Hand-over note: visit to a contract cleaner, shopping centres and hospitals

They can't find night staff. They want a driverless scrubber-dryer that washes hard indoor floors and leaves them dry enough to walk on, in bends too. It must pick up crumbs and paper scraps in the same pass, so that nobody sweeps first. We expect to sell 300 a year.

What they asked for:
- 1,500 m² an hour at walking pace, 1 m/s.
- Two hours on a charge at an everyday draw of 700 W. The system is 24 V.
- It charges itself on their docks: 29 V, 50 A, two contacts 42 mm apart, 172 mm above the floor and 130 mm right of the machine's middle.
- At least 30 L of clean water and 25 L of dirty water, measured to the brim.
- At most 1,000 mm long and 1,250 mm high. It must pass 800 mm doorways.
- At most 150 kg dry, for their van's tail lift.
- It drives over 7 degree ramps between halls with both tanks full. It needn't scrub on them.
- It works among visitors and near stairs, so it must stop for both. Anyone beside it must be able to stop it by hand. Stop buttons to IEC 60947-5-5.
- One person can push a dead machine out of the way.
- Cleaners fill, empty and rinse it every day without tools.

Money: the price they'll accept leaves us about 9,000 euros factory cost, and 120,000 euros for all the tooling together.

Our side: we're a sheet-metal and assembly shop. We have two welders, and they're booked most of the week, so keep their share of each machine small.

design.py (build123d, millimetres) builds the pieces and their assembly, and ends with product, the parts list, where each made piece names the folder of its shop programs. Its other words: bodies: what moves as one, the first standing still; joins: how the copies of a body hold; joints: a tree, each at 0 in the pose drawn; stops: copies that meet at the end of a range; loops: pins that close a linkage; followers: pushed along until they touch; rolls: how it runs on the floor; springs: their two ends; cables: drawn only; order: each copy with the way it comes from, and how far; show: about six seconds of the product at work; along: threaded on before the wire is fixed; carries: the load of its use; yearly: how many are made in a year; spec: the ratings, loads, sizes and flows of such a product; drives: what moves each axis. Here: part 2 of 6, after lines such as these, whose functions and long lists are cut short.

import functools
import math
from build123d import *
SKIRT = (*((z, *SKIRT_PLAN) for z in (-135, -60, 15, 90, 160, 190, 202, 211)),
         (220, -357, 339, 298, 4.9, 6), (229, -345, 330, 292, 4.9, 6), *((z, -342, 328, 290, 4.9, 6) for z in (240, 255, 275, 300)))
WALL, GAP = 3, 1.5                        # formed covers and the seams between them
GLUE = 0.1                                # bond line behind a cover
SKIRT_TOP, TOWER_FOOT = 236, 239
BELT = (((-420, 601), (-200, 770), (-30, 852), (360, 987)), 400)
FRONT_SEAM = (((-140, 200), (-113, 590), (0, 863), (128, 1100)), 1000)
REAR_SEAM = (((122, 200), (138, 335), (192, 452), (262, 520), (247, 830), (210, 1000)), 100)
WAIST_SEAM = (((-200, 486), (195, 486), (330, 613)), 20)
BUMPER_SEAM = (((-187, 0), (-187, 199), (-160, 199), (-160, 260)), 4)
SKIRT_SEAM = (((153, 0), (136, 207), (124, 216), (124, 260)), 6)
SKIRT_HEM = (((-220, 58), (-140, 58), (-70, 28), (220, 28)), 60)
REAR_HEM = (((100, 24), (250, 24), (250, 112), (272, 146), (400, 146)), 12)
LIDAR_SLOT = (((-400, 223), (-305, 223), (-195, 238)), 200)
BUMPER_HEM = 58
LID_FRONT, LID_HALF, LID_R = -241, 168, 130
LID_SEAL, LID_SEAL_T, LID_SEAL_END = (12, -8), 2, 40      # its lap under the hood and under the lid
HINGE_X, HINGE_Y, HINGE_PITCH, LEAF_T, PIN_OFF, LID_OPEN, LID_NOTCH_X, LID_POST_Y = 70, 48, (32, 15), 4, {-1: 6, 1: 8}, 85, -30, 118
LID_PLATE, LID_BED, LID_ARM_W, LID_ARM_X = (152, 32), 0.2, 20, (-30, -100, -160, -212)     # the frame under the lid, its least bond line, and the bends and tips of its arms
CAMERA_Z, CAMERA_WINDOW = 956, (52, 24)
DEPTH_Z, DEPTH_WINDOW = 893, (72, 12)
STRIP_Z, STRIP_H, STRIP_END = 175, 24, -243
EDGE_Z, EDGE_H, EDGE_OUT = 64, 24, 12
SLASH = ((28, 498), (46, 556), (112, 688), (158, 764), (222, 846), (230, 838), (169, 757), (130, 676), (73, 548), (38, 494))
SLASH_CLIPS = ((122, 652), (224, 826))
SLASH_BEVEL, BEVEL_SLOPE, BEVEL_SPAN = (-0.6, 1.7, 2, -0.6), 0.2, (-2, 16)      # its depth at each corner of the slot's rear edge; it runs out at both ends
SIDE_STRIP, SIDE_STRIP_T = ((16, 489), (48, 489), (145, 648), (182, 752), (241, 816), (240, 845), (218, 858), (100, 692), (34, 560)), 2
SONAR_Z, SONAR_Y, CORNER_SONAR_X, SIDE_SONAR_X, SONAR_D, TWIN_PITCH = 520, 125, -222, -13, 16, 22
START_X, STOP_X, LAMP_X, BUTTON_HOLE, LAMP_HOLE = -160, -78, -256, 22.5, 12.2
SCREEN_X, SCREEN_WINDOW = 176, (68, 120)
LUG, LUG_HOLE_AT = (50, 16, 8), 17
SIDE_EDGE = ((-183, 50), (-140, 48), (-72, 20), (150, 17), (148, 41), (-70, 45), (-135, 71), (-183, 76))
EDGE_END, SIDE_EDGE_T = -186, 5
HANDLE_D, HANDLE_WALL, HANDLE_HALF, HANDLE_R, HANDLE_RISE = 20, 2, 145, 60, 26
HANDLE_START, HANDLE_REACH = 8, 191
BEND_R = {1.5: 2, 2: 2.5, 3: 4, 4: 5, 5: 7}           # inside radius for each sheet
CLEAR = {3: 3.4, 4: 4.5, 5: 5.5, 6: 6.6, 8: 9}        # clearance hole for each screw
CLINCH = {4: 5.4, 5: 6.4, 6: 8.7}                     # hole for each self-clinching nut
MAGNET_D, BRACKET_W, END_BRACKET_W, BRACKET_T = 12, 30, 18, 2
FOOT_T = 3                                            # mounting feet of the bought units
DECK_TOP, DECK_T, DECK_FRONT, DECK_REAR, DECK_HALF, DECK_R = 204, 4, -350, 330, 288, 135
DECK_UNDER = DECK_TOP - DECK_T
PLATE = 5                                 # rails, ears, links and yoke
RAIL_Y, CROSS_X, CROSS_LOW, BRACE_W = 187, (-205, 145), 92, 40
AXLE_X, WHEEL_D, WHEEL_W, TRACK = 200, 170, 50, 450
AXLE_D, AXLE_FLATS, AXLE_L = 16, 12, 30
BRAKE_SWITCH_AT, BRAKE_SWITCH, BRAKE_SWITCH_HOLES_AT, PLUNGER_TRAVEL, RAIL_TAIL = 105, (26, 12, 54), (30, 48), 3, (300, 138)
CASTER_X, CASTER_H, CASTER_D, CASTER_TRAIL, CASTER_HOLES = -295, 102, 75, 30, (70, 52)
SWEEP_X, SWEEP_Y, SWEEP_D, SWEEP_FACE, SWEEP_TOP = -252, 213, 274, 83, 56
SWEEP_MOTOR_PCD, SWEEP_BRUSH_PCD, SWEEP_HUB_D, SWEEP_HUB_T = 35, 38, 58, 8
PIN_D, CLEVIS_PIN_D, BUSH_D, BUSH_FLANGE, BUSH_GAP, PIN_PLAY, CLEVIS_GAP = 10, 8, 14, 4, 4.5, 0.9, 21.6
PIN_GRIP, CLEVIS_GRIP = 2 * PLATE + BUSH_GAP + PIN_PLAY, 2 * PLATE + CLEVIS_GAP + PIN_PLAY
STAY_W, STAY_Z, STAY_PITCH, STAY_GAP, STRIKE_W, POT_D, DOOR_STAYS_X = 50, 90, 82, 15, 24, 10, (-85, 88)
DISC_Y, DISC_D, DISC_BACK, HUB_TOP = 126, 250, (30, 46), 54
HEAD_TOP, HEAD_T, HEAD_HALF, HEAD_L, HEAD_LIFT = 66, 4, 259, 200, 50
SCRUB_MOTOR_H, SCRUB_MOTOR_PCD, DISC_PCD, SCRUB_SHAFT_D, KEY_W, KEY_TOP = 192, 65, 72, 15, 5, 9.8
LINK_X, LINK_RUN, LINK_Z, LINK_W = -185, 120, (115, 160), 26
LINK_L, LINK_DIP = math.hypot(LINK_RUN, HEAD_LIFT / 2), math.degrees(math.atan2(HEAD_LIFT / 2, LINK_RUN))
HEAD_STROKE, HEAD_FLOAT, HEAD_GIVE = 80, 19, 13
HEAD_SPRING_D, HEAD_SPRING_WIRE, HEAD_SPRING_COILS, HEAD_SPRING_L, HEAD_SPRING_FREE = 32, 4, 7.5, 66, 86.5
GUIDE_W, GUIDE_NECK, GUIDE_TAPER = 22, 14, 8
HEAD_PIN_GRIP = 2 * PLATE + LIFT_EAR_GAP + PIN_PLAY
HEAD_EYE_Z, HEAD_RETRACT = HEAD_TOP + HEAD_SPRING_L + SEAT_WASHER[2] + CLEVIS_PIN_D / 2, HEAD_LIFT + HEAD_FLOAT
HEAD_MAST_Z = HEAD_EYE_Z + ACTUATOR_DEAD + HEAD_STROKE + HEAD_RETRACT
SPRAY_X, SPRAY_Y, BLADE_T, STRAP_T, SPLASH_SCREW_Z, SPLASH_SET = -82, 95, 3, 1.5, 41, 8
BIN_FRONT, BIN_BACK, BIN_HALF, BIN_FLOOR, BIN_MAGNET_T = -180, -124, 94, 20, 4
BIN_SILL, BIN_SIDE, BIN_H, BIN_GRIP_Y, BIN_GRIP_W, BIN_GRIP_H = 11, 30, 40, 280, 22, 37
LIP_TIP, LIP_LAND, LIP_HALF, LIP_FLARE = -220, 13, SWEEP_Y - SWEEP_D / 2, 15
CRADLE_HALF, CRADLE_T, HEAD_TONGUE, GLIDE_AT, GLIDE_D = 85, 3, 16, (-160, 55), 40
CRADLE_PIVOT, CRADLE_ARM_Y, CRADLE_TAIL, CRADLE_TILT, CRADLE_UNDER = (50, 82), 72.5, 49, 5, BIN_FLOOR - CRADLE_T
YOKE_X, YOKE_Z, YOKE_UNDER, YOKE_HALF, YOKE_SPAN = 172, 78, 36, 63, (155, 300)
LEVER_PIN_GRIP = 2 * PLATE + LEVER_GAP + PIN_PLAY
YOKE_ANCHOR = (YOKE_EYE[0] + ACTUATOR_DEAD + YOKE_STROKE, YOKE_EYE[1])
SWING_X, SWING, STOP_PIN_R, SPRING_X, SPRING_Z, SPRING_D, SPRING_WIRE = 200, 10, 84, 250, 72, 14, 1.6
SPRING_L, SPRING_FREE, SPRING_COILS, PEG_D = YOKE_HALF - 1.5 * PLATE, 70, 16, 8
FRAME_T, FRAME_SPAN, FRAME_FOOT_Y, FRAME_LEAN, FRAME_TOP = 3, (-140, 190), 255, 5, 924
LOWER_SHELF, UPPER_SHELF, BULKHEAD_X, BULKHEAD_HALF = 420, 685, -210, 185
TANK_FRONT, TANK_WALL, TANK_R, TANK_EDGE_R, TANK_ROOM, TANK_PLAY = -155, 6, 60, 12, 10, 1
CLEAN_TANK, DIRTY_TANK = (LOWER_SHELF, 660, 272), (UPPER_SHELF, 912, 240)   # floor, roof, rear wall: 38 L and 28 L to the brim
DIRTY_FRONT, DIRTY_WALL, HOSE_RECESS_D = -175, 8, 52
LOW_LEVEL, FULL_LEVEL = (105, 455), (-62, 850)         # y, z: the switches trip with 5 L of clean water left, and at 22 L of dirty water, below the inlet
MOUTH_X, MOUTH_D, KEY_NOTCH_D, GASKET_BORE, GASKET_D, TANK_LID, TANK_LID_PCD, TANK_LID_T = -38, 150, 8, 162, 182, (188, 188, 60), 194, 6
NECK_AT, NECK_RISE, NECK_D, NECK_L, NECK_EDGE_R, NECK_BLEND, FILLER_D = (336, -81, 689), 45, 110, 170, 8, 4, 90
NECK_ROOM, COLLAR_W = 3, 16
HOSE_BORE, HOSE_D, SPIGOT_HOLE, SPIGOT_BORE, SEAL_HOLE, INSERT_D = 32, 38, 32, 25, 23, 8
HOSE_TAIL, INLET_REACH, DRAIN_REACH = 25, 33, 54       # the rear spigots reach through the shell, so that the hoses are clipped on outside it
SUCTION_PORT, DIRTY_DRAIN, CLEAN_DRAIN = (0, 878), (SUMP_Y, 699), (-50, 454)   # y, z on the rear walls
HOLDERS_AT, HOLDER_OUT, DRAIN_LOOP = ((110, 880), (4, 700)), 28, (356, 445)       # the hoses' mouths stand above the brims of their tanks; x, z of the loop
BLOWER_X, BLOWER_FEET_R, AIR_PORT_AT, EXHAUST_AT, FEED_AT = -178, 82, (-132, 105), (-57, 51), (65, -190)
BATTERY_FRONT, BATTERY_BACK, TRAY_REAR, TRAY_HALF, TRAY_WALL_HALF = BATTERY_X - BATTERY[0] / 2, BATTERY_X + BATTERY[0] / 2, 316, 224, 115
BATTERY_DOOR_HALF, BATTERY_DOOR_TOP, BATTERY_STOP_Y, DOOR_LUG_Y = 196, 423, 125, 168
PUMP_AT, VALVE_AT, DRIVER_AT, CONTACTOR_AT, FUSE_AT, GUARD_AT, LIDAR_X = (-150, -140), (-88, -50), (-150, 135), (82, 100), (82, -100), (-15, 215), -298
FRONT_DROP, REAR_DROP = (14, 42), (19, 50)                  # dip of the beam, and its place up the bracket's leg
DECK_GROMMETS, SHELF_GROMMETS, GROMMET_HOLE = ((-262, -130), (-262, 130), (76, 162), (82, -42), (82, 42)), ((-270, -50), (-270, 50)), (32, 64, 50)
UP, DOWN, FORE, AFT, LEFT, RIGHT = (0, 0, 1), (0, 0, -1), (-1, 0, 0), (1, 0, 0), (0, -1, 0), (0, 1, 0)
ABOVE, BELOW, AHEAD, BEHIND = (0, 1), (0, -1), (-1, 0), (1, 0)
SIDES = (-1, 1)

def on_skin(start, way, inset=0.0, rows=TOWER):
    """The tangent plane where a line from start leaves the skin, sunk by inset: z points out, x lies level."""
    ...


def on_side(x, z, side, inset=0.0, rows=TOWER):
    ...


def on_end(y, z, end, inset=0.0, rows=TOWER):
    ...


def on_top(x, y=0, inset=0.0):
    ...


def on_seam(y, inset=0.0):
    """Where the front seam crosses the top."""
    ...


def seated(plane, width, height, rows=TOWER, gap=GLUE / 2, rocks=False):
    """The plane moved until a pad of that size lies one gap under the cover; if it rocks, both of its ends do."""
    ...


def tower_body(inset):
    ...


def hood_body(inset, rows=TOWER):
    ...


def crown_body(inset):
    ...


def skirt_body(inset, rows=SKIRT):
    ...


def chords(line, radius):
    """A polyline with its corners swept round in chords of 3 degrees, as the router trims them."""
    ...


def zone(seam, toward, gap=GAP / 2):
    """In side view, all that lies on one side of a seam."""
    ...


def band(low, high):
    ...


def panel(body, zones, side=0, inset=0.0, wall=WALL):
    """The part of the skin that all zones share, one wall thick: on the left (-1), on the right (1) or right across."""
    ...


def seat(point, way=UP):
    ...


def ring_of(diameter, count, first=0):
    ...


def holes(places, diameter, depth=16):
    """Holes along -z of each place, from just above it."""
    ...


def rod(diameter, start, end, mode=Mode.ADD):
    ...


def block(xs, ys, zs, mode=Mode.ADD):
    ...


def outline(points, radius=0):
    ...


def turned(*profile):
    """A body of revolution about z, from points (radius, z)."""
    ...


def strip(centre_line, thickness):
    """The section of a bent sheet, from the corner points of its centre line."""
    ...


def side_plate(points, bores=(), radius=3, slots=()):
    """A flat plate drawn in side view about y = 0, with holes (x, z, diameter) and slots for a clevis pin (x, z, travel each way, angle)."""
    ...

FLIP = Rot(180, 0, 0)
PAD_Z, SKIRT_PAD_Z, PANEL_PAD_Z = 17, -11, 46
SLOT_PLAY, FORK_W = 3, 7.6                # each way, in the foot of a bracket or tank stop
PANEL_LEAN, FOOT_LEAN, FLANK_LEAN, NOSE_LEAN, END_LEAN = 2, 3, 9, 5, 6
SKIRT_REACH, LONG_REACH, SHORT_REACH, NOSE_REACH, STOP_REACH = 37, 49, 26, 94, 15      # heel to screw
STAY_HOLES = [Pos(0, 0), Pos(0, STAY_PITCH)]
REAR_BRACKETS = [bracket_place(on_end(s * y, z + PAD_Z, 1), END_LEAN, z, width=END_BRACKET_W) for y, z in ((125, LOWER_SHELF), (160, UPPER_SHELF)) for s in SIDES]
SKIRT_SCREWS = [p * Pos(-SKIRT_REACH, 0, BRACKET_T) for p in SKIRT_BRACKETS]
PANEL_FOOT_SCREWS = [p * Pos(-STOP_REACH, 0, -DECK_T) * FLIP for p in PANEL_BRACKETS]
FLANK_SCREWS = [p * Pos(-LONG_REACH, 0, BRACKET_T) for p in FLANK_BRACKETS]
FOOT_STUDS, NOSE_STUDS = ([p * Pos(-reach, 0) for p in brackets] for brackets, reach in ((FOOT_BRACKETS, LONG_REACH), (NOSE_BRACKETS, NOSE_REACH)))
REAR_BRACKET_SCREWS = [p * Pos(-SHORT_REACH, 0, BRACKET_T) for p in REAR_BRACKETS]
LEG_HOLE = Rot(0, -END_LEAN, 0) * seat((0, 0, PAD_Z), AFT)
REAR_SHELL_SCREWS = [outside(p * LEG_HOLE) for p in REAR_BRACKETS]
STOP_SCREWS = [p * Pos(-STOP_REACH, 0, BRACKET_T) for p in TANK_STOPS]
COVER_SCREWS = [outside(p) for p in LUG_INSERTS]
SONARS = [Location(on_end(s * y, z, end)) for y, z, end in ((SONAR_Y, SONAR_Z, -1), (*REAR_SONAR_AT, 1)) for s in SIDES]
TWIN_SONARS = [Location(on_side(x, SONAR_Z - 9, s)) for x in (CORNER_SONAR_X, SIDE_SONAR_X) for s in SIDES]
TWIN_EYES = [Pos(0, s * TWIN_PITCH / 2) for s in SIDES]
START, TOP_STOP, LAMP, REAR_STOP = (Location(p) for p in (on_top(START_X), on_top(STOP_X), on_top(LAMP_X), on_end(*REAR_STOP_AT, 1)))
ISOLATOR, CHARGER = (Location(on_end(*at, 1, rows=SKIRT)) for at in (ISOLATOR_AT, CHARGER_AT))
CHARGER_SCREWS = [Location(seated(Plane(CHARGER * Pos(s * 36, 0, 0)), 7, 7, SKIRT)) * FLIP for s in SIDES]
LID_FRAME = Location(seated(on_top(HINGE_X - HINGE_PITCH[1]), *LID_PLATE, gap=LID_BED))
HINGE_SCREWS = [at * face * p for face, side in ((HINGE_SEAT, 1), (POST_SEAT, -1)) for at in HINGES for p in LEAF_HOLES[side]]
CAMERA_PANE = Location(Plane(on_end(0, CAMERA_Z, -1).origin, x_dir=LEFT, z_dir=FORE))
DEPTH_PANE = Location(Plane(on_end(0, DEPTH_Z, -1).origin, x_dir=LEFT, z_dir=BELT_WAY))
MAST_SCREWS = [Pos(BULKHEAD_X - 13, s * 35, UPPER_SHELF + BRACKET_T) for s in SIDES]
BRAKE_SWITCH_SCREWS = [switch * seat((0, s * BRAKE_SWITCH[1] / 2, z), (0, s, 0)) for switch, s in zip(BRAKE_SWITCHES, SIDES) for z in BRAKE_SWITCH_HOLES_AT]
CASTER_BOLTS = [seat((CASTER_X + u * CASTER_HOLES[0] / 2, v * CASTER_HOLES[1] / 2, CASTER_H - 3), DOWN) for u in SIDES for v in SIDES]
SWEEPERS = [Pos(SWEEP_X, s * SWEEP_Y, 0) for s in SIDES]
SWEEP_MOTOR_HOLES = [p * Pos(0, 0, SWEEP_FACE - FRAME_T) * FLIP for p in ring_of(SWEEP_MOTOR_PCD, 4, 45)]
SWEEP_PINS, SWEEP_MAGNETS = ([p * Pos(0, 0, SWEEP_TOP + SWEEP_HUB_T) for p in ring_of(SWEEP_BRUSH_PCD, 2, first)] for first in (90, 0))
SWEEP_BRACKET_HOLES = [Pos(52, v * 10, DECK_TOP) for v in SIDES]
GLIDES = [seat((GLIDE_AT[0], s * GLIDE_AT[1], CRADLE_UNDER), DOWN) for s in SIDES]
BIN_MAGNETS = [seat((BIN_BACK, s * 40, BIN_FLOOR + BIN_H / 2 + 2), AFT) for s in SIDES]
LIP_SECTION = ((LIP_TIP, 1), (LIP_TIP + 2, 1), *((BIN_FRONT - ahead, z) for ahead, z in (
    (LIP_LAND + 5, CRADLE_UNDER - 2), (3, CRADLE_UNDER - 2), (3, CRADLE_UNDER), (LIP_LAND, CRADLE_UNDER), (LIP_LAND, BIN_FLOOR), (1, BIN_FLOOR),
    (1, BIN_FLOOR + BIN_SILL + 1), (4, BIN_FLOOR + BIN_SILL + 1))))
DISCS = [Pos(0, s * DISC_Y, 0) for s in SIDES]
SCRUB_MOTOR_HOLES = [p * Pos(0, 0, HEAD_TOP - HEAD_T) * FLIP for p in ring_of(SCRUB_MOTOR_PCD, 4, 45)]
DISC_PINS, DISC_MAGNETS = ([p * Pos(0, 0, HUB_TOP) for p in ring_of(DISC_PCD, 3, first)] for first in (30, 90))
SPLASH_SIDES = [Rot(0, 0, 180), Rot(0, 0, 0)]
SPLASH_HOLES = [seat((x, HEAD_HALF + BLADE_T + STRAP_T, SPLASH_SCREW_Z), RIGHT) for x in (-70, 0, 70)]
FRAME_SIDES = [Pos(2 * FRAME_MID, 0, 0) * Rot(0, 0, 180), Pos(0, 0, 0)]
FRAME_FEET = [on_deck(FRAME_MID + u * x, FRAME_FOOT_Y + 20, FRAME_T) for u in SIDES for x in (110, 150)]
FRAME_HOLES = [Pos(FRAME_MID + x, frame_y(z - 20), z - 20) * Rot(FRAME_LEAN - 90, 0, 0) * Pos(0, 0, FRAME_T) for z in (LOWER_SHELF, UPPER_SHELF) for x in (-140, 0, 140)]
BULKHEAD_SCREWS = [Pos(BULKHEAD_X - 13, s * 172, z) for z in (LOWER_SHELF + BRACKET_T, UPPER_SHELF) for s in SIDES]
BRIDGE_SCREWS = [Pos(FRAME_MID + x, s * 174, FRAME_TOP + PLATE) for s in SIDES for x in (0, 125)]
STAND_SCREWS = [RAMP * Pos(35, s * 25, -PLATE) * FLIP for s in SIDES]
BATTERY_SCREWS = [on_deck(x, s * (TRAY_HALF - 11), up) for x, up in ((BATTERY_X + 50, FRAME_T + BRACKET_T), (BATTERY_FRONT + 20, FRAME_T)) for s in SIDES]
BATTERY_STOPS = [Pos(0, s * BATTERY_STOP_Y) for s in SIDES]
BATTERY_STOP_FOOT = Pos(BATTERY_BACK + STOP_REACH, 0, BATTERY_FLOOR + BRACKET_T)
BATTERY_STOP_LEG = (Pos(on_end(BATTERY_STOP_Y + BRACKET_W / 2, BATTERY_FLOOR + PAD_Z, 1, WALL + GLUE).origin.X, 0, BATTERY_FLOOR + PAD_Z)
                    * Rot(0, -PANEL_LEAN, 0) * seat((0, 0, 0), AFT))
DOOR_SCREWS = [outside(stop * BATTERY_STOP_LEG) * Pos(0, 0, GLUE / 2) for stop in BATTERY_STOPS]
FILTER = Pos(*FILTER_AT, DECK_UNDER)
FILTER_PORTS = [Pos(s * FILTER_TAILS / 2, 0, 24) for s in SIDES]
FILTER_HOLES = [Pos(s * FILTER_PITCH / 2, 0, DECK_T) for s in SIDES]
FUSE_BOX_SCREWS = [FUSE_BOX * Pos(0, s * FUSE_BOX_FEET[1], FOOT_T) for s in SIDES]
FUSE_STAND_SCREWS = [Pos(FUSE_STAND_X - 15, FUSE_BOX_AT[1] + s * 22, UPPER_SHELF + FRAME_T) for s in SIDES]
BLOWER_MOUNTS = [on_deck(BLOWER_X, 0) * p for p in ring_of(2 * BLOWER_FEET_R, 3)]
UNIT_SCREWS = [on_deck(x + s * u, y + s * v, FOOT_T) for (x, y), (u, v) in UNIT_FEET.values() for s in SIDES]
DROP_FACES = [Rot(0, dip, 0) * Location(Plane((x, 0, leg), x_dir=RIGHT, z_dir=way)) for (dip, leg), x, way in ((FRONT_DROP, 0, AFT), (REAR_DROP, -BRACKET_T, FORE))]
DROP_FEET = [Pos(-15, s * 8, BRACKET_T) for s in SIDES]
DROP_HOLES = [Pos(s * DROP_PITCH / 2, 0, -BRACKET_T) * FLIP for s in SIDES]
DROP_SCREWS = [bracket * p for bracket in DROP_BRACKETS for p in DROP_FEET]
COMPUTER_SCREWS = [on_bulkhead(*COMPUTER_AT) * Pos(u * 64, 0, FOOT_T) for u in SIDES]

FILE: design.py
REAR_PORTS = [Location(Plane((tank[2], *at), x_dir=way, z_dir=AFT)) for tank, at, way in ((DIRTY_TANK, SUCTION_PORT, DOWN), (DIRTY_TANK, DIRTY_DRAIN, UP), (CLEAN_TANK, CLEAN_DRAIN, UP))]
REAR_TAILS = [p * Pos(0, 0, reach) for p, reach in zip(REAR_PORTS, (INLET_REACH, DRAIN_REACH, DRAIN_REACH))]
AIR_PORT, FEED_PORT, MOUTH = Pos(*AIR_PORT_AT, DIRTY_TANK[1]), seat((*FEED_AT, LOWER_SHELF), DOWN), Pos(MOUTH_X, 0, DIRTY_TANK[1])
FLOAT_CAGE = Location(Plane((*AIR_PORT_AT, DIRTY_TANK[1] - DIRTY_WALL - 2), x_dir=MOUTH.position - AIR_PORT.position, z_dir=DOWN))
FILLER = Pos(NECK_AT) * Rot(0, 90 - NECK_RISE, 0)
COLLAR = on_skin((FILLER * Pos(0, 0, -NECK_L)).position, Plane(FILLER).z_dir, 0.5)
BLOWER_INLET = Pos(BLOWER_X, 0, 337)
EXHAUST = (58, 115)                       # out from the blower, then down through the deck
BLOWER_OUTLET = Location(Plane((EXHAUST_AT[0] - EXHAUST[0], EXHAUST_AT[1], 308), x_dir=DOWN, z_dir=AFT))
SUCTION_ELBOW = (102, 70)                 # out from the inlet pipe, then down
COUPLER = REAR_TAILS[0] * seat((SUCTION_ELBOW[1], 0, SUCTION_ELBOW[0]), FORE)
HOSE_CLAMPS = [p * Pos(0, 0, 5) for p in (*REAR_TAILS, AIR_PORT, BLOWER_INLET, BLOWER_OUTLET, COUPLER)]
HOLDERS = [Location(on_end(*at, 1, -GLUE / 2)) for at in HOLDERS_AT]
HOLDER_SCREWS = [Location(seated(Plane(p), 7, 7)) * FLIP for p in HOLDERS]
HOSE_GROMMETS = [Pos(BLOWER_X, 0, z) for z in (LOWER_SHELF, UPPER_SHELF)]
DAM = Pos(BULKHEAD_X + 1, 0, UPPER_SHELF)
LEVEL_SWITCHES = [seat((x, *at), FORE) for x, at in ((TANK_FRONT, LOW_LEVEL), (DIRTY_FRONT, FULL_LEVEL))]
TANK_INSERTS, KEY_NOTCH = [MOUTH * p for p in ring_of(TANK_LID_PCD, 4, 45)], MOUTH * Pos(-MOUTH_D / 2, 0)
UPPER_GROMMETS = [Pos(-253, s * 118, UPPER_SHELF) for s in SIDES]
CROSS_GROMMETS = [seat((PLATE, s * 125, 152), AFT) for s in SIDES]
EDGE_LEAD = Location(on_end(100, EDGE_Z + 4, -1, rows=SKIRT))
SPRAY_SCREWS = [Pos(SPRAY_X + 15, s * 60, HEAD_TOP + FOOT_T) for s in SIDES]
SPRING_PEGS = [seat((SPRING_X, s * YOKE_HALF, SPRING_Z), (0, s, 0)) for s in SIDES]
AIR_HOSE = [tuple(Vector(*at, DIRTY_TANK[1] + up) - BLOWER_INLET.position) for at, up in (((BLOWER_X, 0), 68), (AIR_PORT_AT, 68), (AIR_PORT_AT, 3))]
SHELF_SCREWS = {LOWER_SHELF: REAR_BRACKET_SCREWS[:2] + STOP_SCREWS[:2] + BULKHEAD_SCREWS[:2], UPPER_SHELF: FLANK_SCREWS[:2] + REAR_BRACKET_SCREWS[2:] + STOP_SCREWS[2:]}
# Where sheet is thinner than the screw, a self-clinching nut takes it: the copy that carries the nuts, their thread, their screws, and the grip
CLINCHED = [
    ("Chassis deck-1", 6, [side * p for side in FRAME_SIDES for p in FRAME_FEET], FRAME_T + DECK_T),
    ("Chassis deck-1", 6, BATTERY_SCREWS[:2], BRACKET_T + FRAME_T + DECK_T),
    ("Chassis deck-1", 6, BATTERY_SCREWS[2:], FRAME_T + DECK_T),
    ("Battery tray-1", 5, [stop * BATTERY_STOP_FOOT for stop in BATTERY_STOPS], BRACKET_T + FRAME_T),
    *[(f"Battery stop-{n}", 4, [stop * BATTERY_STOP_LEG], BRACKET_T) for n, stop in enumerate(BATTERY_STOPS, 1)],
    ("Upper shelf-1", 5, FUSE_STAND_SCREWS, 2 * FRAME_T),
    ("Fuse stand-1", 4, FUSE_BOX_SCREWS, FOOT_T + FRAME_T),
    ("Chassis deck-1", 5, SKIRT_SCREWS, BRACKET_T + DECK_T),
    ("Chassis deck-1", 5, BLOWER_MOUNTS, DECK_T),
    *[(f"Sweeper bracket-{n}", 5, [side * p for p in SWEEP_BRACKET_HOLES], DECK_T + FRAME_T) for n, side in enumerate(SWEEPERS, 1)],
    *[(f"Side frame-{n}", 6, BRIDGE_SCREWS[2 * n - 2:2 * n], PLATE + FRAME_T) for n in (1, 2)],
    *[(f"Side frame-{n}", 5, [FLANK_SCREWS[n + 1]], BRACKET_T + FRAME_T) for n in (1, 2)],
    ("Lower shelf-1", 6, [side * p for side in FRAME_SIDES for p in FRAME_HOLES[:3]], 2 * FRAME_T),
    ("Upper shelf-1", 6, [side * p for side in FRAME_SIDES for p in FRAME_HOLES[3:]], 2 * FRAME_T),
    ("Lower shelf-1", 5, SHELF_SCREWS[LOWER_SHELF], BRACKET_T + FRAME_T),
    ("Upper shelf-1", 5, SHELF_SCREWS[UPPER_SHELF], BRACKET_T + FRAME_T),
    ("Bulkhead-1", 5, BULKHEAD_SCREWS[2:] + NOSE_STUDS, FRAME_T + BRACKET_T),
    ("Bulkhead-1", 5, MAST_SCREWS, FRAME_T + 2 * BRACKET_T),
    ("Bulkhead-1", 4, COMPUTER_SCREWS, FOOT_T + BRACKET_T),
    ("Screen stand-1", 4, STAND_SCREWS, PLATE + BRACKET_T),
    *[(f"End bracket-{n}", 4, [p * LEG_HOLE], BRACKET_T) for n, p in enumerate(REAR_BRACKETS, 1)],
    *[(f"Panel bracket-{n}", 5, [p], DECK_T + BRACKET_T) for n, p in enumerate(PANEL_FOOT_SCREWS, 1)]]
CLINCH_NUTS = {size: [(copy, p * Pos(0, 0, -grip) * FLIP) for copy, d, screws, grip in CLINCHED if d == size for p in screws] for size in CLINCH}


# ==== Covers: vacuum-formed ABS, trimmed on the router
def lid_plan(grow):
    """The lid from above, or its opening in the hood. Its rear edge follows the front seam."""
    nose, half = LID_FRONT - grow, LID_HALF + grow
    rear = [(300 if grow else on_seam(share * half, WALL).origin.X - GAP - 0.5, share * half) for share in (-1, -0.9, -0.75, 0, 0.75, 0.9, 1)]
    with BuildPart(mode=Mode.PRIVATE) as part:
        with BuildSketch(Plane.XY.offset(1025)):
            add(outline(chords([Vector(p) for p in (rear[-1], (nose, half), (nose, -half), rear[0])], LID_R + grow) + rear[1:-1]))
        extrude(amount=80)
    return part.part


def make_front_shell():
    with BuildPart() as part:
        add(panel(tower_body, [zone(FRONT_SEAM, AHEAD), zone(BELT, BELOW), band(TOWER_FOOT, 1000)]))
        holes(SONARS[:2], 24.5)
        holes([p * eye for p in TWIN_SONARS[:2] for eye in TWIN_EYES], SONAR_D + 0.5)
    return part.part


def make_hood():
    with BuildPart() as part:
        add(panel(hood_body, [zone(FRONT_SEAM, AHEAD), zone(BELT, ABOVE)]))
        add(lid_plan(GAP), mode=Mode.SUBTRACT)
        for pane, window in ((CAMERA_PANE, CAMERA_WINDOW), (DEPTH_PANE, DEPTH_WINDOW)):
            with BuildSketch(pane):
                RectangleRounded(*window, 4)
            extrude(amount=12, both=True, mode=Mode.SUBTRACT)
        holes([LAMP], LAMP_HOLE)
    return part.part


def make_top_lid():
    with BuildPart() as part:
        add(panel(crown_body, [band(1030, 1095)]))
        add(lid_plan(0), mode=Mode.INTERSECT)
        holes([START, TOP_STOP], BUTTON_HOLE)
        with BuildSketch(Plane.XY.offset(1030)):  # finger notch
            with Locations((LID_NOTCH_X, LID_HALF)):
                RectangleRounded(44, 30, 12)
        extrude(amount=60, mode=Mode.SUBTRACT)
    return part.part


def make_lid_seal():
    """Bonded under the hood's rim, it shuts the lid's seam over the dry bay"""
    with BuildPart() as part:
        add(panel(crown_body, [band(1030, 1095)], inset=WALL + GLUE / 2, wall=LID_SEAL_T))
        add(lid_plan(LID_SEAL[0]), mode=Mode.INTERSECT)
        add(lid_plan(LID_SEAL[1]), mode=Mode.SUBTRACT)
        split(bisect_by=Plane.YZ.offset(LID_SEAL_END), keep=Keep.BOTTOM)
        holes([LAMP], LAMP_HOLE)
    return part.part


def make_rear_cover():
    with BuildPart() as part:
        add(panel(crown_body, [zone(FRONT_SEAM, BEHIND), zone(BELT, ABOVE)]))
        with BuildSketch(Plane.XY.offset(1005)):  # screen window
            with Locations((SCREEN_X, 0)):
                RectangleRounded(*SCREEN_WINDOW, 5)
        extrude(amount=80, mode=Mode.SUBTRACT)
        with BuildSketch(Plane.YZ.offset(215)):  # notches for the handle's legs
            with Locations(*[(s * HANDLE_HALF, 944) for s in SIDES]):
                RectangleRounded(HANDLE_D + 6, 92, 10)
        extrude(amount=60, mode=Mode.SUBTRACT)
        holes(COVER_SCREWS[12:14], CLEAR[4])
    return part.part


def bevel_lines(side):
    """The foot and the crest of the slanted slot's bevel, at each corner."""
    return [[on_side(x + aft, z, side, depth - BEVEL_SLOPE * aft).origin for aft in BEVEL_SPAN] for (x, z), depth in zip(SLASH[6:], SLASH_BEVEL)]


@functools.cache
def make_upper_panel_left():
    with BuildPart() as part:
        add(panel(tower_body, [zone(FRONT_SEAM, BEHIND), zone(BELT, BELOW), zone(REAR_SEAM, AHEAD), zone(WAIST_SEAM, ABOVE)], -1))
        with BuildSketch(Plane.XZ):
            add(outline(SLASH, 4))
            with Locations(*SLASH_CLIPS):
                RectangleRounded(20, 8, 3.5)
        extrude(amount=400, dir=LEFT, mode=Mode.SUBTRACT)
        loft([Face(Wire.make_polygon([foot, crest, foot + Vector(LEFT) * 12])) for foot, crest in bevel_lines(-1)], ruled=True, mode=Mode.SUBTRACT)
        holes([COVER_SCREWS[k] for k in (0, 2, 4, 10)], CLEAR[4])
        holes([TWIN_SONARS[2] * eye for eye in TWIN_EYES], SONAR_D + 0.5)
    return part.part


@functools.cache
def make_side_strip_left():
    """The black strip behind the slanted slot."""
    with BuildPart() as part:
        add(panel(tower_body, [outline(SIDE_STRIP)], -1, WALL + 2 * GLUE, SIDE_STRIP_T))
    return part.part


@functools.cache
def make_lower_panel_left():
    with BuildPart() as part:
        add(panel(tower_body, [zone(FRONT_SEAM, BEHIND), zone(REAR_SEAM, AHEAD), zone(WAIST_SEAM, BELOW), band(TOWER_FOOT, 1000)], -1))
        holes([COVER_SCREWS[k] for k in (6, 8)], CLEAR[4])
    return part.part


def battery_opening(grow):
    with BuildPart(mode=Mode.PRIVATE) as part:
        with BuildSketch(Plane.YZ.offset(BATTERY_BACK)):
            RectangleRounded(2 * (BATTERY_DOOR_HALF + grow), 2 * (BATTERY_DOOR_TOP + grow), 12 + grow)
        extrude(amount=60)
    return part.part


def neck_oval():
    """Where the filler neck passes the skin, in eight arcs."""
    axis, middle = Plane(FILLER).z_dir, COLLAR.offset(BLADE_T / 2)
    rim = [(FILLER * p).position for p in ring_of(NECK_D, 16)]
    points = [tuple(middle.to_local_coords(p - axis * ((p - middle.origin).dot(middle.z_dir) / axis.dot(middle.z_dir))))[:2] for p in rim + rim[:1]]
    with BuildSketch(mode=Mode.PRIVATE) as sketch:
        with BuildLine():
            for k in range(0, 16, 2):
                ThreePointArc(*points[k:k + 3])
        make_face()
    return sketch.sketch


def neck_window(grow):
    """What the neck passes through as the shell is drawn off to the rear."""
    top = NECK_AT[2] + NECK_D / 2 * math.cos(math.radians(NECK_RISE)) - COLLAR.origin.Z
    foot = neck_oval().bounding_box().min.Y - WALL - BLADE_T / 2
    with BuildSketch(mode=Mode.PRIVATE) as sketch:
        with Locations((0, (top + foot) / 2)):
            RectangleRounded(NECK_D + 2 * grow, top - foot + 2 * grow, NECK_D / 3 + grow)
    return sketch.sketch


def make_rear_shell():
    with BuildPart() as part:
        add(panel(tower_body, [zone(REAR_SEAM, BEHIND), zone(BELT, BELOW), band(TOWER_FOOT, 1000)]))
        add(battery_opening(GAP / 2), mode=Mode.SUBTRACT)
        extrude(Plane(COLLAR.origin, x_dir=RIGHT, z_dir=AFT) * neck_window(NECK_ROOM), 30, both=True, mode=Mode.SUBTRACT)
        holes([p * Pos(0, 0, 70) for p in REAR_PORTS], HOSE_D + 2, 70)
        holes(SONARS[2:], 24.5)
        holes([REAR_STOP], BUTTON_HOLE)
        holes(REAR_SHELL_SCREWS + HOLDERS, CLEAR[4])
    return part.part


def make_battery_door():
    """Four screws hold it"""
    with BuildPart() as part:
        add(panel(tower_body, [zone(REAR_SEAM, BEHIND), band(TOWER_FOOT, 500)]))
        add(battery_opening(-GAP / 2), mode=Mode.INTERSECT)
        holes(COVER_SCREWS[14:] + DOOR_SCREWS, CLEAR[4])
    return part.part


def make_neck_collar():
    """It shuts the shell's window round the filler neck, and sheds what is spilt"""
    with BuildPart() as part:
        with BuildSketch():
            add(neck_window(COLLAR_W))
            add(neck_oval(), mode=Mode.SUBTRACT)
        extrude(amount=BLADE_T)
    return part.part


def strip_window(shrink=0.0):
    with BuildSketch(mode=Mode.PRIVATE) as sketch:
        with Locations((STRIP_END - 100, STRIP_Z)):
            RectangleRounded(200 - 2 * shrink, STRIP_H - 2 * shrink, 5 - shrink)
    return sketch.sketch


def make_bumper():
    with BuildPart() as part:
        add(panel(skirt_body, [zone(BUMPER_SEAM, AHEAD), band(BUMPER_HEM, SKIRT_TOP)]))
        with BuildSketch(Plane.XZ):
            add(zone(LIDAR_SLOT, ABOVE, 0))
            add(strip_window())
        extrude(amount=400, both=True, mode=Mode.SUBTRACT)
        holes([EDGE_LEAD], 6.5)
    return part.part


@functools.cache
def make_side_skirt_left():
    with BuildPart() as part:
        add(panel(skirt_body, [zone(BUMPER_SEAM, BEHIND), zone(SKIRT_SEAM, AHEAD), zone(SKIRT_HEM, ABOVE, 0), band(0, SKIRT_TOP)], -1))
        with BuildSketch(Plane.XZ):  # finger slot at the step of the seam
            with Locations((BUMPER_SEAM[0][1][0], BUMPER_SEAM[0][1][1] - 2)):
                RectangleRounded(80, 8, 3.5)
        extrude(amount=400, dir=LEFT, mode=Mode.SUBTRACT)
    return part.part


def make_rear_skirt():
    with BuildPart() as part:
        add(panel(skirt_body, [zone(SKIRT_SEAM, BEHIND), zone(REAR_HEM, ABOVE, 0), band(0, SKIRT_TOP)]))
        holes([ISOLATOR, CHARGER], BUTTON_HOLE)
        holes(CHARGER_SCREWS, CLEAR[4])
    return part.part


def mirrored(left):
    with BuildPart() as part:
        add(left)
        mirror(about=Plane.XZ, mode=Mode.REPLACE)
    return part.part


def make_upper_panel_right():
    return mirrored(make_upper_panel_left())


def make_side_strip_right():
    return mirrored(make_side_strip_left())


def make_lower_panel_right():
    return mirrored(make_lower_panel_left())


def make_side_skirt_right():
    return mirrored(make_side_skirt_left())


def make_side_edge_left():
    """A rubber strip along the hem of the side skirt."""
    with BuildPart() as part:
        with BuildLine(mode=Mode.PRIVATE):
            bow = ThreePointArc(*[tuple(on_side(x, 50, -1, -2 * GLUE, SKIRT).origin)[:2] for x in (-120, -9, 105)])
        with BuildSketch():
            with Locations(bow.arc_center):
                Circle(bow.radius + SIDE_EDGE_T)
                Circle(bow.radius, mode=Mode.SUBTRACT)
        extrude(amount=100)
        extrude(Plane.XZ * outline(SIDE_EDGE), 400, dir=LEFT, mode=Mode.INTERSECT)
    return part.part


def make_side_edge_right():
    return mirrored(make_side_edge_left())


def pane(window):
    with BuildPart() as part:
        with BuildSketch(Plane.XY.offset(-0.5)):
            RectangleRounded(window[0] - 2 * GLUE, window[1] - 2 * GLUE, 4 - GLUE)
        extrude(amount=-3)
    return part.part


def make_camera_window():
    return pane(CAMERA_WINDOW)


def make_depth_window():
    return pane(DEPTH_WINDOW)


def make_sonar_bezel():
    with BuildPart() as part:
        turned((SONAR_D / 2, -5), (11.5, -5), (12, -4.5), (12, 0), (19, 0), (19, 2), (15, 12), (SONAR_D / 2 + 2, 12), (SONAR_D / 2, 10))
    return part.part


def make_twin_bezel():
    with BuildPart() as part:
        with BuildSketch():
            SlotCenterToCenter(TWIN_PITCH, 30, rotation=90)
        extrude(amount=3)
        holes([Pos(0, 0, 3) * eye for eye in TWIN_EYES], SONAR_D + 0.2)
    return part.part


def make_seam_lug():
    """Bonded behind the edge of one cover, it takes the screw of the next"""
    with BuildPart() as part:
        with BuildSketch():
            RectangleRounded(*LUG[:2], 2)
        extrude(amount=-LUG[2])
        holes([Pos(-LUG_HOLE_AT, 0)], 5)
    return part.part

def make_lid_frame():
    """Bedded in adhesive under the lid, it takes the hinges' screws, and its arms carry a push on the lid's nose back to them"""
    half, reach = LID_PLATE[0] / 2, LID_PLATE[1] / 2
    corners = [(LID_FRAME * Pos(0, v, -PLATE / 2)).position for v in (-reach, reach + 10)] + [on_top(x, half, WALL + LID_BED + PLATE / 2).origin for x in LID_ARM_X]
    with BuildPart() as part:
        with BuildSketch(Plane.XZ):
            add(strip([(p.X, p.Z) for p in corners], PLATE))
        extrude(amount=half, both=True)
        with BuildSketch(LID_FRAME * Pos(0, reach)):
            RectangleRounded(2 * (half - LID_ARM_W), 400, 8, align=(Align.CENTER, Align.MIN))
        extrude(amount=80, both=True, mode=Mode.SUBTRACT)
        holes(HINGE_SCREWS[:4], 4)
    return part.part


def make_door_strike():
    """Bonded inside a side skirt. Two magnets draw it in, and its lip hangs on the upper one"""
    t = STRAP_T
    top = STAY_PITCH + POT_D / 2 + t / 2
    with BuildPart() as part:
        with BuildSketch(Plane.YZ):
            add(strip([(-12, -t / 2), (top, -t / 2), (top, -13)], t))
        extrude(amount=STRIKE_W / 2, both=True)
    return part.part


def cover_bracket(lean, reach, height=PAD_Z + 11, nut_hole=0, leg_hole=0, width=BRACKET_W):
    """An angle with its slotted foot on z = 0 and the outside of its leg through the origin"""
    tilt, t = math.radians(lean), BRACKET_T
    with BuildPart() as part:
        with BuildSketch(Plane.XZ):
            add(strip([(-reach - 10, t / 2), *((-t / 2 / math.cos(tilt) - z * math.tan(tilt), z) for z in (t / 2, height))], t))
        extrude(amount=width / 2, both=True)
        with BuildSketch(Pos(-reach, 0)):
            if nut_hole:
                Circle(nut_hole / 2)
            else:
                SlotCenterToCenter(2 * SLOT_PLAY, CLEAR[5] + 0.5)
        extrude(amount=t, mode=Mode.SUBTRACT)
        if leg_hole:
            holes([LEG_HOLE], leg_hole, 4)
    return part.part


def fork_bracket(lean, reach):
    """Its flared slot finds the shoulder of a DIN 923 M5 screw"""
    with BuildPart() as part:
        add(cover_bracket(lean, reach))
        with BuildSketch(Pos(-reach, 0)):
            SlotCenterToCenter(2 * SLOT_PLAY, FORK_W)
            add(outline([(0, -FORK_W / 2), (0, FORK_W / 2), (-11, 9), (-11, -9)]))
        extrude(amount=BRACKET_T, mode=Mode.SUBTRACT)
    return part.part


def make_skirt_bracket():
    return cover_bracket(0, SKIRT_REACH, SKIRT_PAD_Z - 8)


def make_panel_bracket():
    return cover_bracket(PANEL_LEAN, STOP_REACH, PANEL_PAD_Z + 11, CLINCH[5])


def make_foot_bracket():
    return fork_bracket(FOOT_LEAN, LONG_REACH)


def make_flank_bracket():
    return cover_bracket(FLANK_LEAN, LONG_REACH)


def make_end_bracket():
    return cover_bracket(END_LEAN, SHORT_REACH, leg_hole=CLINCH[4], width=END_BRACKET_W)


def make_nose_bracket():
    return fork_bracket(NOSE_LEAN, NOSE_REACH)


def make_tank_stop():
    return cover_bracket(0, STOP_REACH)


def drop_bracket(dip, leg, face):
    """The sensor is set in its slots until the beam clears the covers"""
    tilt, t = math.radians(dip), BRACKET_T
    with BuildPart() as part:
        with BuildSketch(Plane.XZ):
            add(strip([(-23, t / 2), *((z * math.tan(tilt) - t / 2 / math.cos(tilt), z) for z in (t / 2, (leg + 9) * math.cos(tilt)))], t))
        extrude(amount=BRACKET_W / 2, both=True)
        holes(DROP_FEET, CLEAR[4], 4)
        with BuildSketch(*[face * p for p in DROP_HOLES]):
            SlotCenterToCenter(2 * SLOT_PLAY, CLEAR[3], rotation=90)
        extrude(amount=2 * t, both=True, mode=Mode.SUBTRACT)
    return part.part


def make_drop_bracket():
    return drop_bracket(*FRONT_DROP, DROP_FACES[0])


def make_rear_drop_bracket():
    return drop_bracket(*REAR_DROP, DROP_FACES[1])


def make_handle():
    with BuildPart() as part:
        with BuildLine(Plane.XY.offset(HANDLE_D / 2)):
            FilletPolyline((HANDLE_START, -HANDLE_HALF), (HANDLE_REACH, -HANDLE_HALF), (HANDLE_REACH, HANDLE_HALF), (HANDLE_START, HANDLE_HALF), radius=HANDLE_R)
        with BuildSketch(seat((HANDLE_START, -HANDLE_HALF, HANDLE_D / 2), AFT)):
            Circle(HANDLE_D / 2)
            Circle(HANDLE_D / 2 - HANDLE_WALL, mode=Mode.SUBTRACT)
        sweep()
    return part.part


# ==== Chassis: laser-cut steel, MIG welded in a jig
def make_chassis_deck():
    with BuildPart() as part:
        with BuildSketch(Plane.XY.offset(DECK_UNDER)):
            with Locations(((DECK_FRONT + DECK_REAR) / 2, 0)):
                RectangleRounded(DECK_REAR - DECK_FRONT, 2 * DECK_HALF, DECK_R)
            with Locations(*[Pos(-4, 0) * disc for disc in DISCS]):  # the scrub motors rise through the deck, on the arc of the links
                Circle(54, mode=Mode.SUBTRACT)
            with Locations((-21, 0)):  # head actuator
                RectangleRounded(94, 48, 8, mode=Mode.SUBTRACT)
            RectangleRounded(36, HEAD_PIN_GRIP + 14, 4, mode=Mode.SUBTRACT)  # the lift ears and their pin
            with Locations(*DECK_GROMMETS):
                Circle(GROMMET_HOLE[0] / 2, mode=Mode.SUBTRACT)
            with Locations((BLOWER_X, 0), EXHAUST_AT):  # cooling air for the blower's motor, and its exhaust hose
                Circle(HOSE_D / 2 + 1, mode=Mode.SUBTRACT)
            with Locations(VALVE_AT, *[tuple((FILTER * p).position)[:2] for p in FILTER_PORTS]):
                Circle(8, mode=Mode.SUBTRACT)
        extrude(amount=DECK_T)
        holes([side * p for side in FRAME_SIDES for p in FRAME_FEET] + BATTERY_SCREWS, CLINCH[6])
        holes(SKIRT_SCREWS + BLOWER_MOUNTS, CLINCH[5])
        holes(UNIT_SCREWS + DROP_SCREWS, 4)
        holes([side * p for side in SWEEPERS for p in SWEEP_BRACKET_HOLES], CLEAR[5])
        holes([FILTER * p for p in FILTER_HOLES], CLEAR[4])
        holes(PANEL_FOOT_SCREWS, CLEAR[6])  # wide, so that the seams can be set
    return part.part


def make_rail():
    with BuildPart() as part:
        add(side_plate([(CROSS_X[0], DECK_UNDER), (CROSS_X[0], 103), (-170, 103), (-140, 128), (125, 128), (150, 55), (245, 55), (266, RAIL_TAIL[1]), RAIL_TAIL,
                        (RAIL_TAIL[0], DECK_UNDER)], [(LINK_X, z, PIN_D) for z in LINK_Z] + [(p.position.X, p.position.Z, 4) for p in BRAKE_SWITCH_SCREWS[:2]]))
        with BuildSketch(Plane.XZ):  # a dropout for the hub motor's shaft: M16, 12 across flats
            with Locations((AXLE_X, WHEEL_D / 2)):
                Circle(AXLE_D / 2 + 0.15)
                Rectangle(AXLE_FLATS + 0.3, 30, mode=Mode.INTERSECT)
                Rectangle(AXLE_FLATS + 0.3, WHEEL_D / 2, align=(Align.CENTER, Align.MAX))
        extrude(amount=PLATE, both=True, mode=Mode.SUBTRACT)
    return part.part


def make_cross_member():
    with BuildPart() as part:
        with BuildSketch(Plane.YZ):
            with Locations((0, (CROSS_LOW + DECK_UNDER) / 2)):
                RectangleRounded(2 * RAIL_Y, DECK_UNDER - CROSS_LOW, 5)
        extrude(amount=PLATE)
        holes(CROSS_GROMMETS, GROMMET_HOLE[2])
    return part.part


def make_caster_bridge():
    """With the deck it makes a box that runs back to the cross member."""
    with BuildPart() as part:
        with BuildSketch(Plane.YZ.offset(CROSS_X[0])):
            add(strip([(-62, DECK_UNDER), (-62, CASTER_H + PLATE / 2), (62, CASTER_H + PLATE / 2), (62, DECK_UNDER)], PLATE))
        extrude(amount=CROSS_X[0] - CASTER_X + 50, dir=FORE)
        holes(CASTER_BOLTS, CLEAR[8])
    return part.part


def make_caster_brace():
    """A flange along the foot of the cross member. It carries a blow on the castor out to the rails."""
    with BuildPart() as part:
        with BuildSketch(Pos(CROSS_X[0] - BRACE_W / 2, 0, CASTER_H)):
            RectangleRounded(BRACE_W, 2 * RAIL_Y, 3)
        extrude(amount=-PLATE)
    return part.part


def make_actuator_mast():
    top = HEAD_MAST_Z + 10
    return side_plate([(30, DECK_TOP), (105, DECK_TOP), (105, 220), (42, top), (-14, top), (-14, HEAD_MAST_Z - 15), (30, HEAD_MAST_Z - 15)], [(0, HEAD_MAST_Z, CLEVIS_PIN_D)])


def make_yoke_ear():
    back = CROSS_X[1] + PLATE
    return side_plate([(back, YOKE_Z - 16), (YOKE_X + 16, YOKE_Z - 16), (YOKE_X + 16, 100), (back + 14, 165), (back, 165)], [(YOKE_X, YOKE_Z, PIN_D)])


def make_anchor_ear():
    x, z = YOKE_ANCHOR
    return side_plate([(x - 50, DECK_UNDER), (x - 50, z + 25), (x - 14, z + 25), (x - 14, z - 13), (x + 10, z - 13), (x + 10, z + 12), (x - 5, DECK_UNDER)], [(x, z, CLEVIS_PIN_D)])


def make_skirt_stay():
    with BuildPart() as part:
        with BuildSketch():
            with Locations((0, DECK_UNDER - STAY_Z)):
                RectangleRounded(STAY_W, DECK_UNDER - STAY_Z + 12, 3, align=(Align.CENTER, Align.MAX))
        extrude(amount=-PLATE)
        holes(STAY_HOLES, 4)
    return part.part


def make_sweeper_bracket():
    with BuildPart() as part:
        with BuildSketch(Plane.XZ):
            add(strip([(-24, SWEEP_FACE - FRAME_T / 2), (32, SWEEP_FACE - FRAME_T / 2), (32, DECK_UNDER - FRAME_T / 2), (64, DECK_UNDER - FRAME_T / 2)], FRAME_T))
        extrude(amount=19, both=True)
        holes([Pos(0, 0, SWEEP_FACE)], 20.3)
        holes(SWEEP_MOTOR_HOLES, CLEAR[3])
        holes(SWEEP_BRACKET_HOLES, CLINCH[5])
    return part.part


def make_sweeper_hub():
    """Two pins turn the brush and two magnets hold it: it pulls off by hand. The hub is set lower on its shaft as the tufts wear."""
    r, t = SWEEP_HUB_D / 2, SWEEP_HUB_T
    with BuildPart() as part:
        turned((4, 0), (r - 0.5, 0), (r, 0.5), (r, t - 0.5), (r - 0.5, t), (11, t), (11, 19.5), (10.5, 20), (4.5, 20), (4, 19.5))
        holes([Pos(0, 0, -SWEEP_TOP) * p for p in SWEEP_PINS], PEG_D)
        holes([Pos(0, 0, -SWEEP_TOP) * p for p in SWEEP_MAGNETS], MAGNET_D + 0.1)
        holes([seat((11, 0, 14), AFT)], 5, 11)
    return part.part


def make_tray_cradle():
    """Its top flange comes down on the head's tongue, and so it rises with the head to cross a sill."""
    t = CRADLE_T
    back, floor, top = BIN_BACK + BIN_MAGNET_T - t / 2, BIN_FLOOR - t / 2, HEAD_TOP + t / 2
    with BuildPart() as part:
        with BuildSketch(Plane.XZ):
            add(strip([(BIN_FRONT - LIP_LAND, floor), (back, floor), (back, top), (back + 25, top)], t))
        extrude(amount=CRADLE_HALF, both=True)
        holes(GLIDES, 4)
        holes([p * FLIP for p in BIN_MAGNETS], MAGNET_D + 0.1)
    return part.part


def make_cradle_arm():
    """It arches over the spray bar. Its tail meets the head's deck at the top of the cradle's travel."""
    (x, z), foot = CRADLE_PIVOT, HEAD_TOP + CRADLE_T
    return side_plate([(BIN_BACK + 9, foot), (SPRAY_X - 14, foot), (SPRAY_X - 10, z), (SPRAY_X + 14, z), (SPRAY_X + 26, z - 12), (x + CRADLE_TAIL, z - 12), (x + CRADLE_TAIL, z - 2),
                       (x + 12, z + 14), (BIN_BACK + 19, z + 14), (BIN_BACK + 9, z + 4)], [(x, z, BUSH_D)])


def make_cradle_ear():
    x, z = CRADLE_PIVOT
    return side_plate([(x - 22, HEAD_TOP), (x + 22, HEAD_TOP), (x + 11, z + 12), (x - 11, z + 12)], [(x, z, PIN_D)])


def make_tray_glide():
    r = GLIDE_D / 2
    with BuildPart() as part:
        with Locations((0, 0, CRADLE_UNDER - r)):
            Sphere(r)
        split(bisect_by=Plane.XY)
        rod(4, (0, 0, 0), (0, 0, -CRADLE_T))
    return part.part


def make_debris_tray():
    """With the head up it is drawn out by its grip through the left door, over the side brush and under the rail. It holds 0.3 L; water drains at its corners."""
    t, corner = STRAP_T, STRAP_T + BEND_R[STRAP_T]
    front, back, floor, side, rim = BIN_FRONT + t / 2, BIN_BACK - t / 2, BIN_FLOOR + t / 2, BIN_HALF - t / 2, BIN_FLOOR + BIN_SIDE - t / 2
    grip = BIN_FLOOR + BIN_GRIP_H - t / 2
    with BuildPart() as part:
        with BuildSketch(Plane.YZ.offset(BIN_FRONT + corner)):
            add(strip([(-BIN_GRIP_Y, grip + 22), (-BIN_GRIP_Y, grip), (-side, grip), (-side, floor), (side, floor), (side, rim)], t))
        extrude(amount=BIN_BACK - BIN_FRONT - 2 * corner, dir=AFT)
        block((BIN_FRONT, BIN_BACK - corner - BIN_GRIP_W), (0, -BIN_GRIP_Y - t), (rim, grip + 25), Mode.SUBTRACT)
        with BuildSketch(Plane.XZ):
            add(strip([(front, BIN_FLOOR + BIN_SILL), (front, floor), (back, floor), (back, BIN_FLOOR + BIN_H)], t))
        extrude(amount=BIN_HALF - corner, both=True)
    return part.part


def make_tray_lip():
    """An extruded rubber ramp that litter is flicked up. Its groove grips the cradle's edge, its thin blade folds over a step, and its mitred ends follow the side brushes."""
    with BuildPart() as part:
        extrude(Plane.XZ * outline(LIP_SECTION), BIN_HALF, both=True)
        for s in SIDES:
            split(bisect_by=Plane((LIP_TIP, s * LIP_HALF, 0), z_dir=Vector(0, -s, 0).rotate(Axis.Z, s * LIP_FLARE)))
    return part.part


# ==== Pivots
def make_bush():
    bore, seat_r, flange = PIN_D / 2 + 0.08, BUSH_D / 2 + 0.045, BUSH_FLANGE - 0.05
    with BuildPart() as part:
        turned((bore, 0.3 - PLATE), (bore + 0.3, -PLATE), (seat_r - 0.4, -PLATE), (seat_r, 0.8 - PLATE), (seat_r, 0), (11, 0), (11, flange), (bore, flange))
    return part.part


def headed_pin(diameter, grip, groove_d, groove_w):
    """Head on z = 0, and a groove for a DIN 6799 clip under the grip."""
    r, end = diameter / 2 - 0.03, -grip - groove_w - 2.5
    with BuildPart() as part:
        turned((0, 3), (0, end), (r - 0.8, end), (r, end + 0.8), (r, -grip - groove_w), (groove_d / 2, -grip - groove_w), (groove_d / 2, -grip),
               (r, -grip), (r, 0), (0.75 * diameter, 0), (0.75 * diameter, 3))
    return part.part


def make_pivot_pin():
    return headed_pin(PIN_D, PIN_GRIP, 8, 1.1)


def make_clevis_pin():
    return headed_pin(CLEVIS_PIN_D, CLEVIS_GRIP, 6, 0.8)


def make_head_pin():
    return headed_pin(CLEVIS_PIN_D, HEAD_PIN_GRIP, 6, 0.8)


def make_lever_pin():
    return headed_pin(CLEVIS_PIN_D, LEVER_PIN_GRIP, 6, 0.8)


# ==== Scrub head
def make_head_deck():
    y, z = HEAD_HALF - HEAD_T / 2, HEAD_TOP - HEAD_T / 2
    with BuildPart() as part:
        with BuildSketch(Plane.YZ):
            add(strip([(-y, SPLASH_SCREW_Z - 9), (-y, z), (y, z), (y, SPLASH_SCREW_Z - 9)], HEAD_T))
        extrude(amount=HEAD_L / 2, both=True)
        with BuildSketch(Pos(-HEAD_L / 2, 0, HEAD_TOP)):  # a tongue for the tray's cradle
            RectangleRounded(2 * HEAD_TONGUE, 2 * CRADLE_HALF, 4)
        extrude(amount=-HEAD_T)
        holes([disc * Pos(0, 0, HEAD_TOP) for disc in DISCS], 45.3)
        holes([disc * p for disc in DISCS for p in SCRUB_MOTOR_HOLES], CLEAR[6])
        holes([side * p for side in SPLASH_SIDES for p in SPLASH_HOLES], 4)
        holes([Pos(SPRAY_X, s * SPRAY_Y, HEAD_TOP) for s in SIDES], 9)
        holes(SPRAY_SCREWS, 4)
    return part.part


def make_link_ear():
    x, low, high = LINK_X + LINK_RUN, *(z - HEAD_LIFT / 2 for z in LINK_Z)
    return side_plate([(x - 28, HEAD_TOP), (x + 22, HEAD_TOP), (x + 13, high + 12), (x - 13, high + 12)], [(x, low, PIN_D), (x, high, PIN_D)])


def make_lift_ear():
    top = HEAD_EYE_Z + HEAD_FLOAT + 12
    return side_plate([(-30, HEAD_TOP), (30, HEAD_TOP), (12, top), (-12, top)], slots=[(0, HEAD_EYE_Z + (HEAD_FLOAT - HEAD_GIVE) / 2, (HEAD_FLOAT + HEAD_GIVE) / 2, 90)])


def make_spring_guide():
    """The head's spring stands round it on the deck. Its narrow foot keeps the weld clear of the end coil."""
    half = [(GUIDE_NECK / 2, HEAD_TOP), (GUIDE_W / 2, HEAD_TOP + GUIDE_TAPER), (GUIDE_W / 2, HEAD_TOP + HEAD_SPRING_L - HEAD_GIVE - 6)]
    return side_plate(half + [(-x, z) for x, z in half[::-1]], radius=1)


def make_head_link():
    with BuildPart() as part:
        with BuildSketch(Plane.XZ):
            with Locations((LINK_L / 2, 0)):
                SlotCenterToCenter(LINK_L, LINK_W)
            with Locations((0, 0), (LINK_L, 0)):
                Circle(BUSH_D / 2, mode=Mode.SUBTRACT)
        extrude(amount=PLATE / 2, both=True)
    return part.part


def make_disc_hub():
    """It stands on the lower end of its pilot. Keyway 5 to DIN 6885."""
    bore, pilot, top = SCRUB_SHAFT_D / 2, DISC_BACK[1] - DISC_BACK[0], HUB_TOP - DISC_BACK[0]
    with BuildPart() as part:
        turned((bore, 0.5), (bore + 0.5, 0), (23.8, 0), (24.8, 1), (24.8, pilot), (43.5, pilot), (44, pilot + 0.5), (44, top), (bore, top))
        block((0, KEY_TOP), (-KEY_W / 2, KEY_W / 2), (0, top), Mode.SUBTRACT)
        holes([Pos(0, 0, -DISC_BACK[0]) * p for p in DISC_PINS], PEG_D)
        holes([Pos(0, 0, -DISC_BACK[0]) * p for p in DISC_MAGNETS], MAGNET_D + 0.1)
    return part.part


def splash_sheet(inner, thickness, low, high):
    with BuildPart() as part:
        with BuildSketch(Plane.XZ.offset(-inner)):
            with Locations((0, (low + high) / 2)):
                RectangleRounded(HEAD_L - 10, high - low, 3)
        extrude(amount=thickness, dir=RIGHT)
        holes(SPLASH_HOLES, CLEAR[4])
    return part.part


def make_splash_blade():
    """It is set higher in its slots as the tufts wear."""
    with BuildPart() as part:
        add(splash_sheet(HEAD_HALF, BLADE_T, 1, SPLASH_SCREW_Z + 11))
        with BuildSketch(Plane.XZ.offset(-HEAD_HALF)):
            with Locations(*[(p.position.X, SPLASH_SCREW_Z - SPLASH_SET / 2) for p in SPLASH_HOLES]):
                SlotCenterToCenter(SPLASH_SET, CLEAR[4], rotation=90)
        extrude(amount=BLADE_T, dir=RIGHT, mode=Mode.SUBTRACT)
    return part.part


def make_splash_strap():
    return splash_sheet(HEAD_HALF + BLADE_T, STRAP_T, SPLASH_SCREW_Z - 9, SPLASH_SCREW_Z + 9)
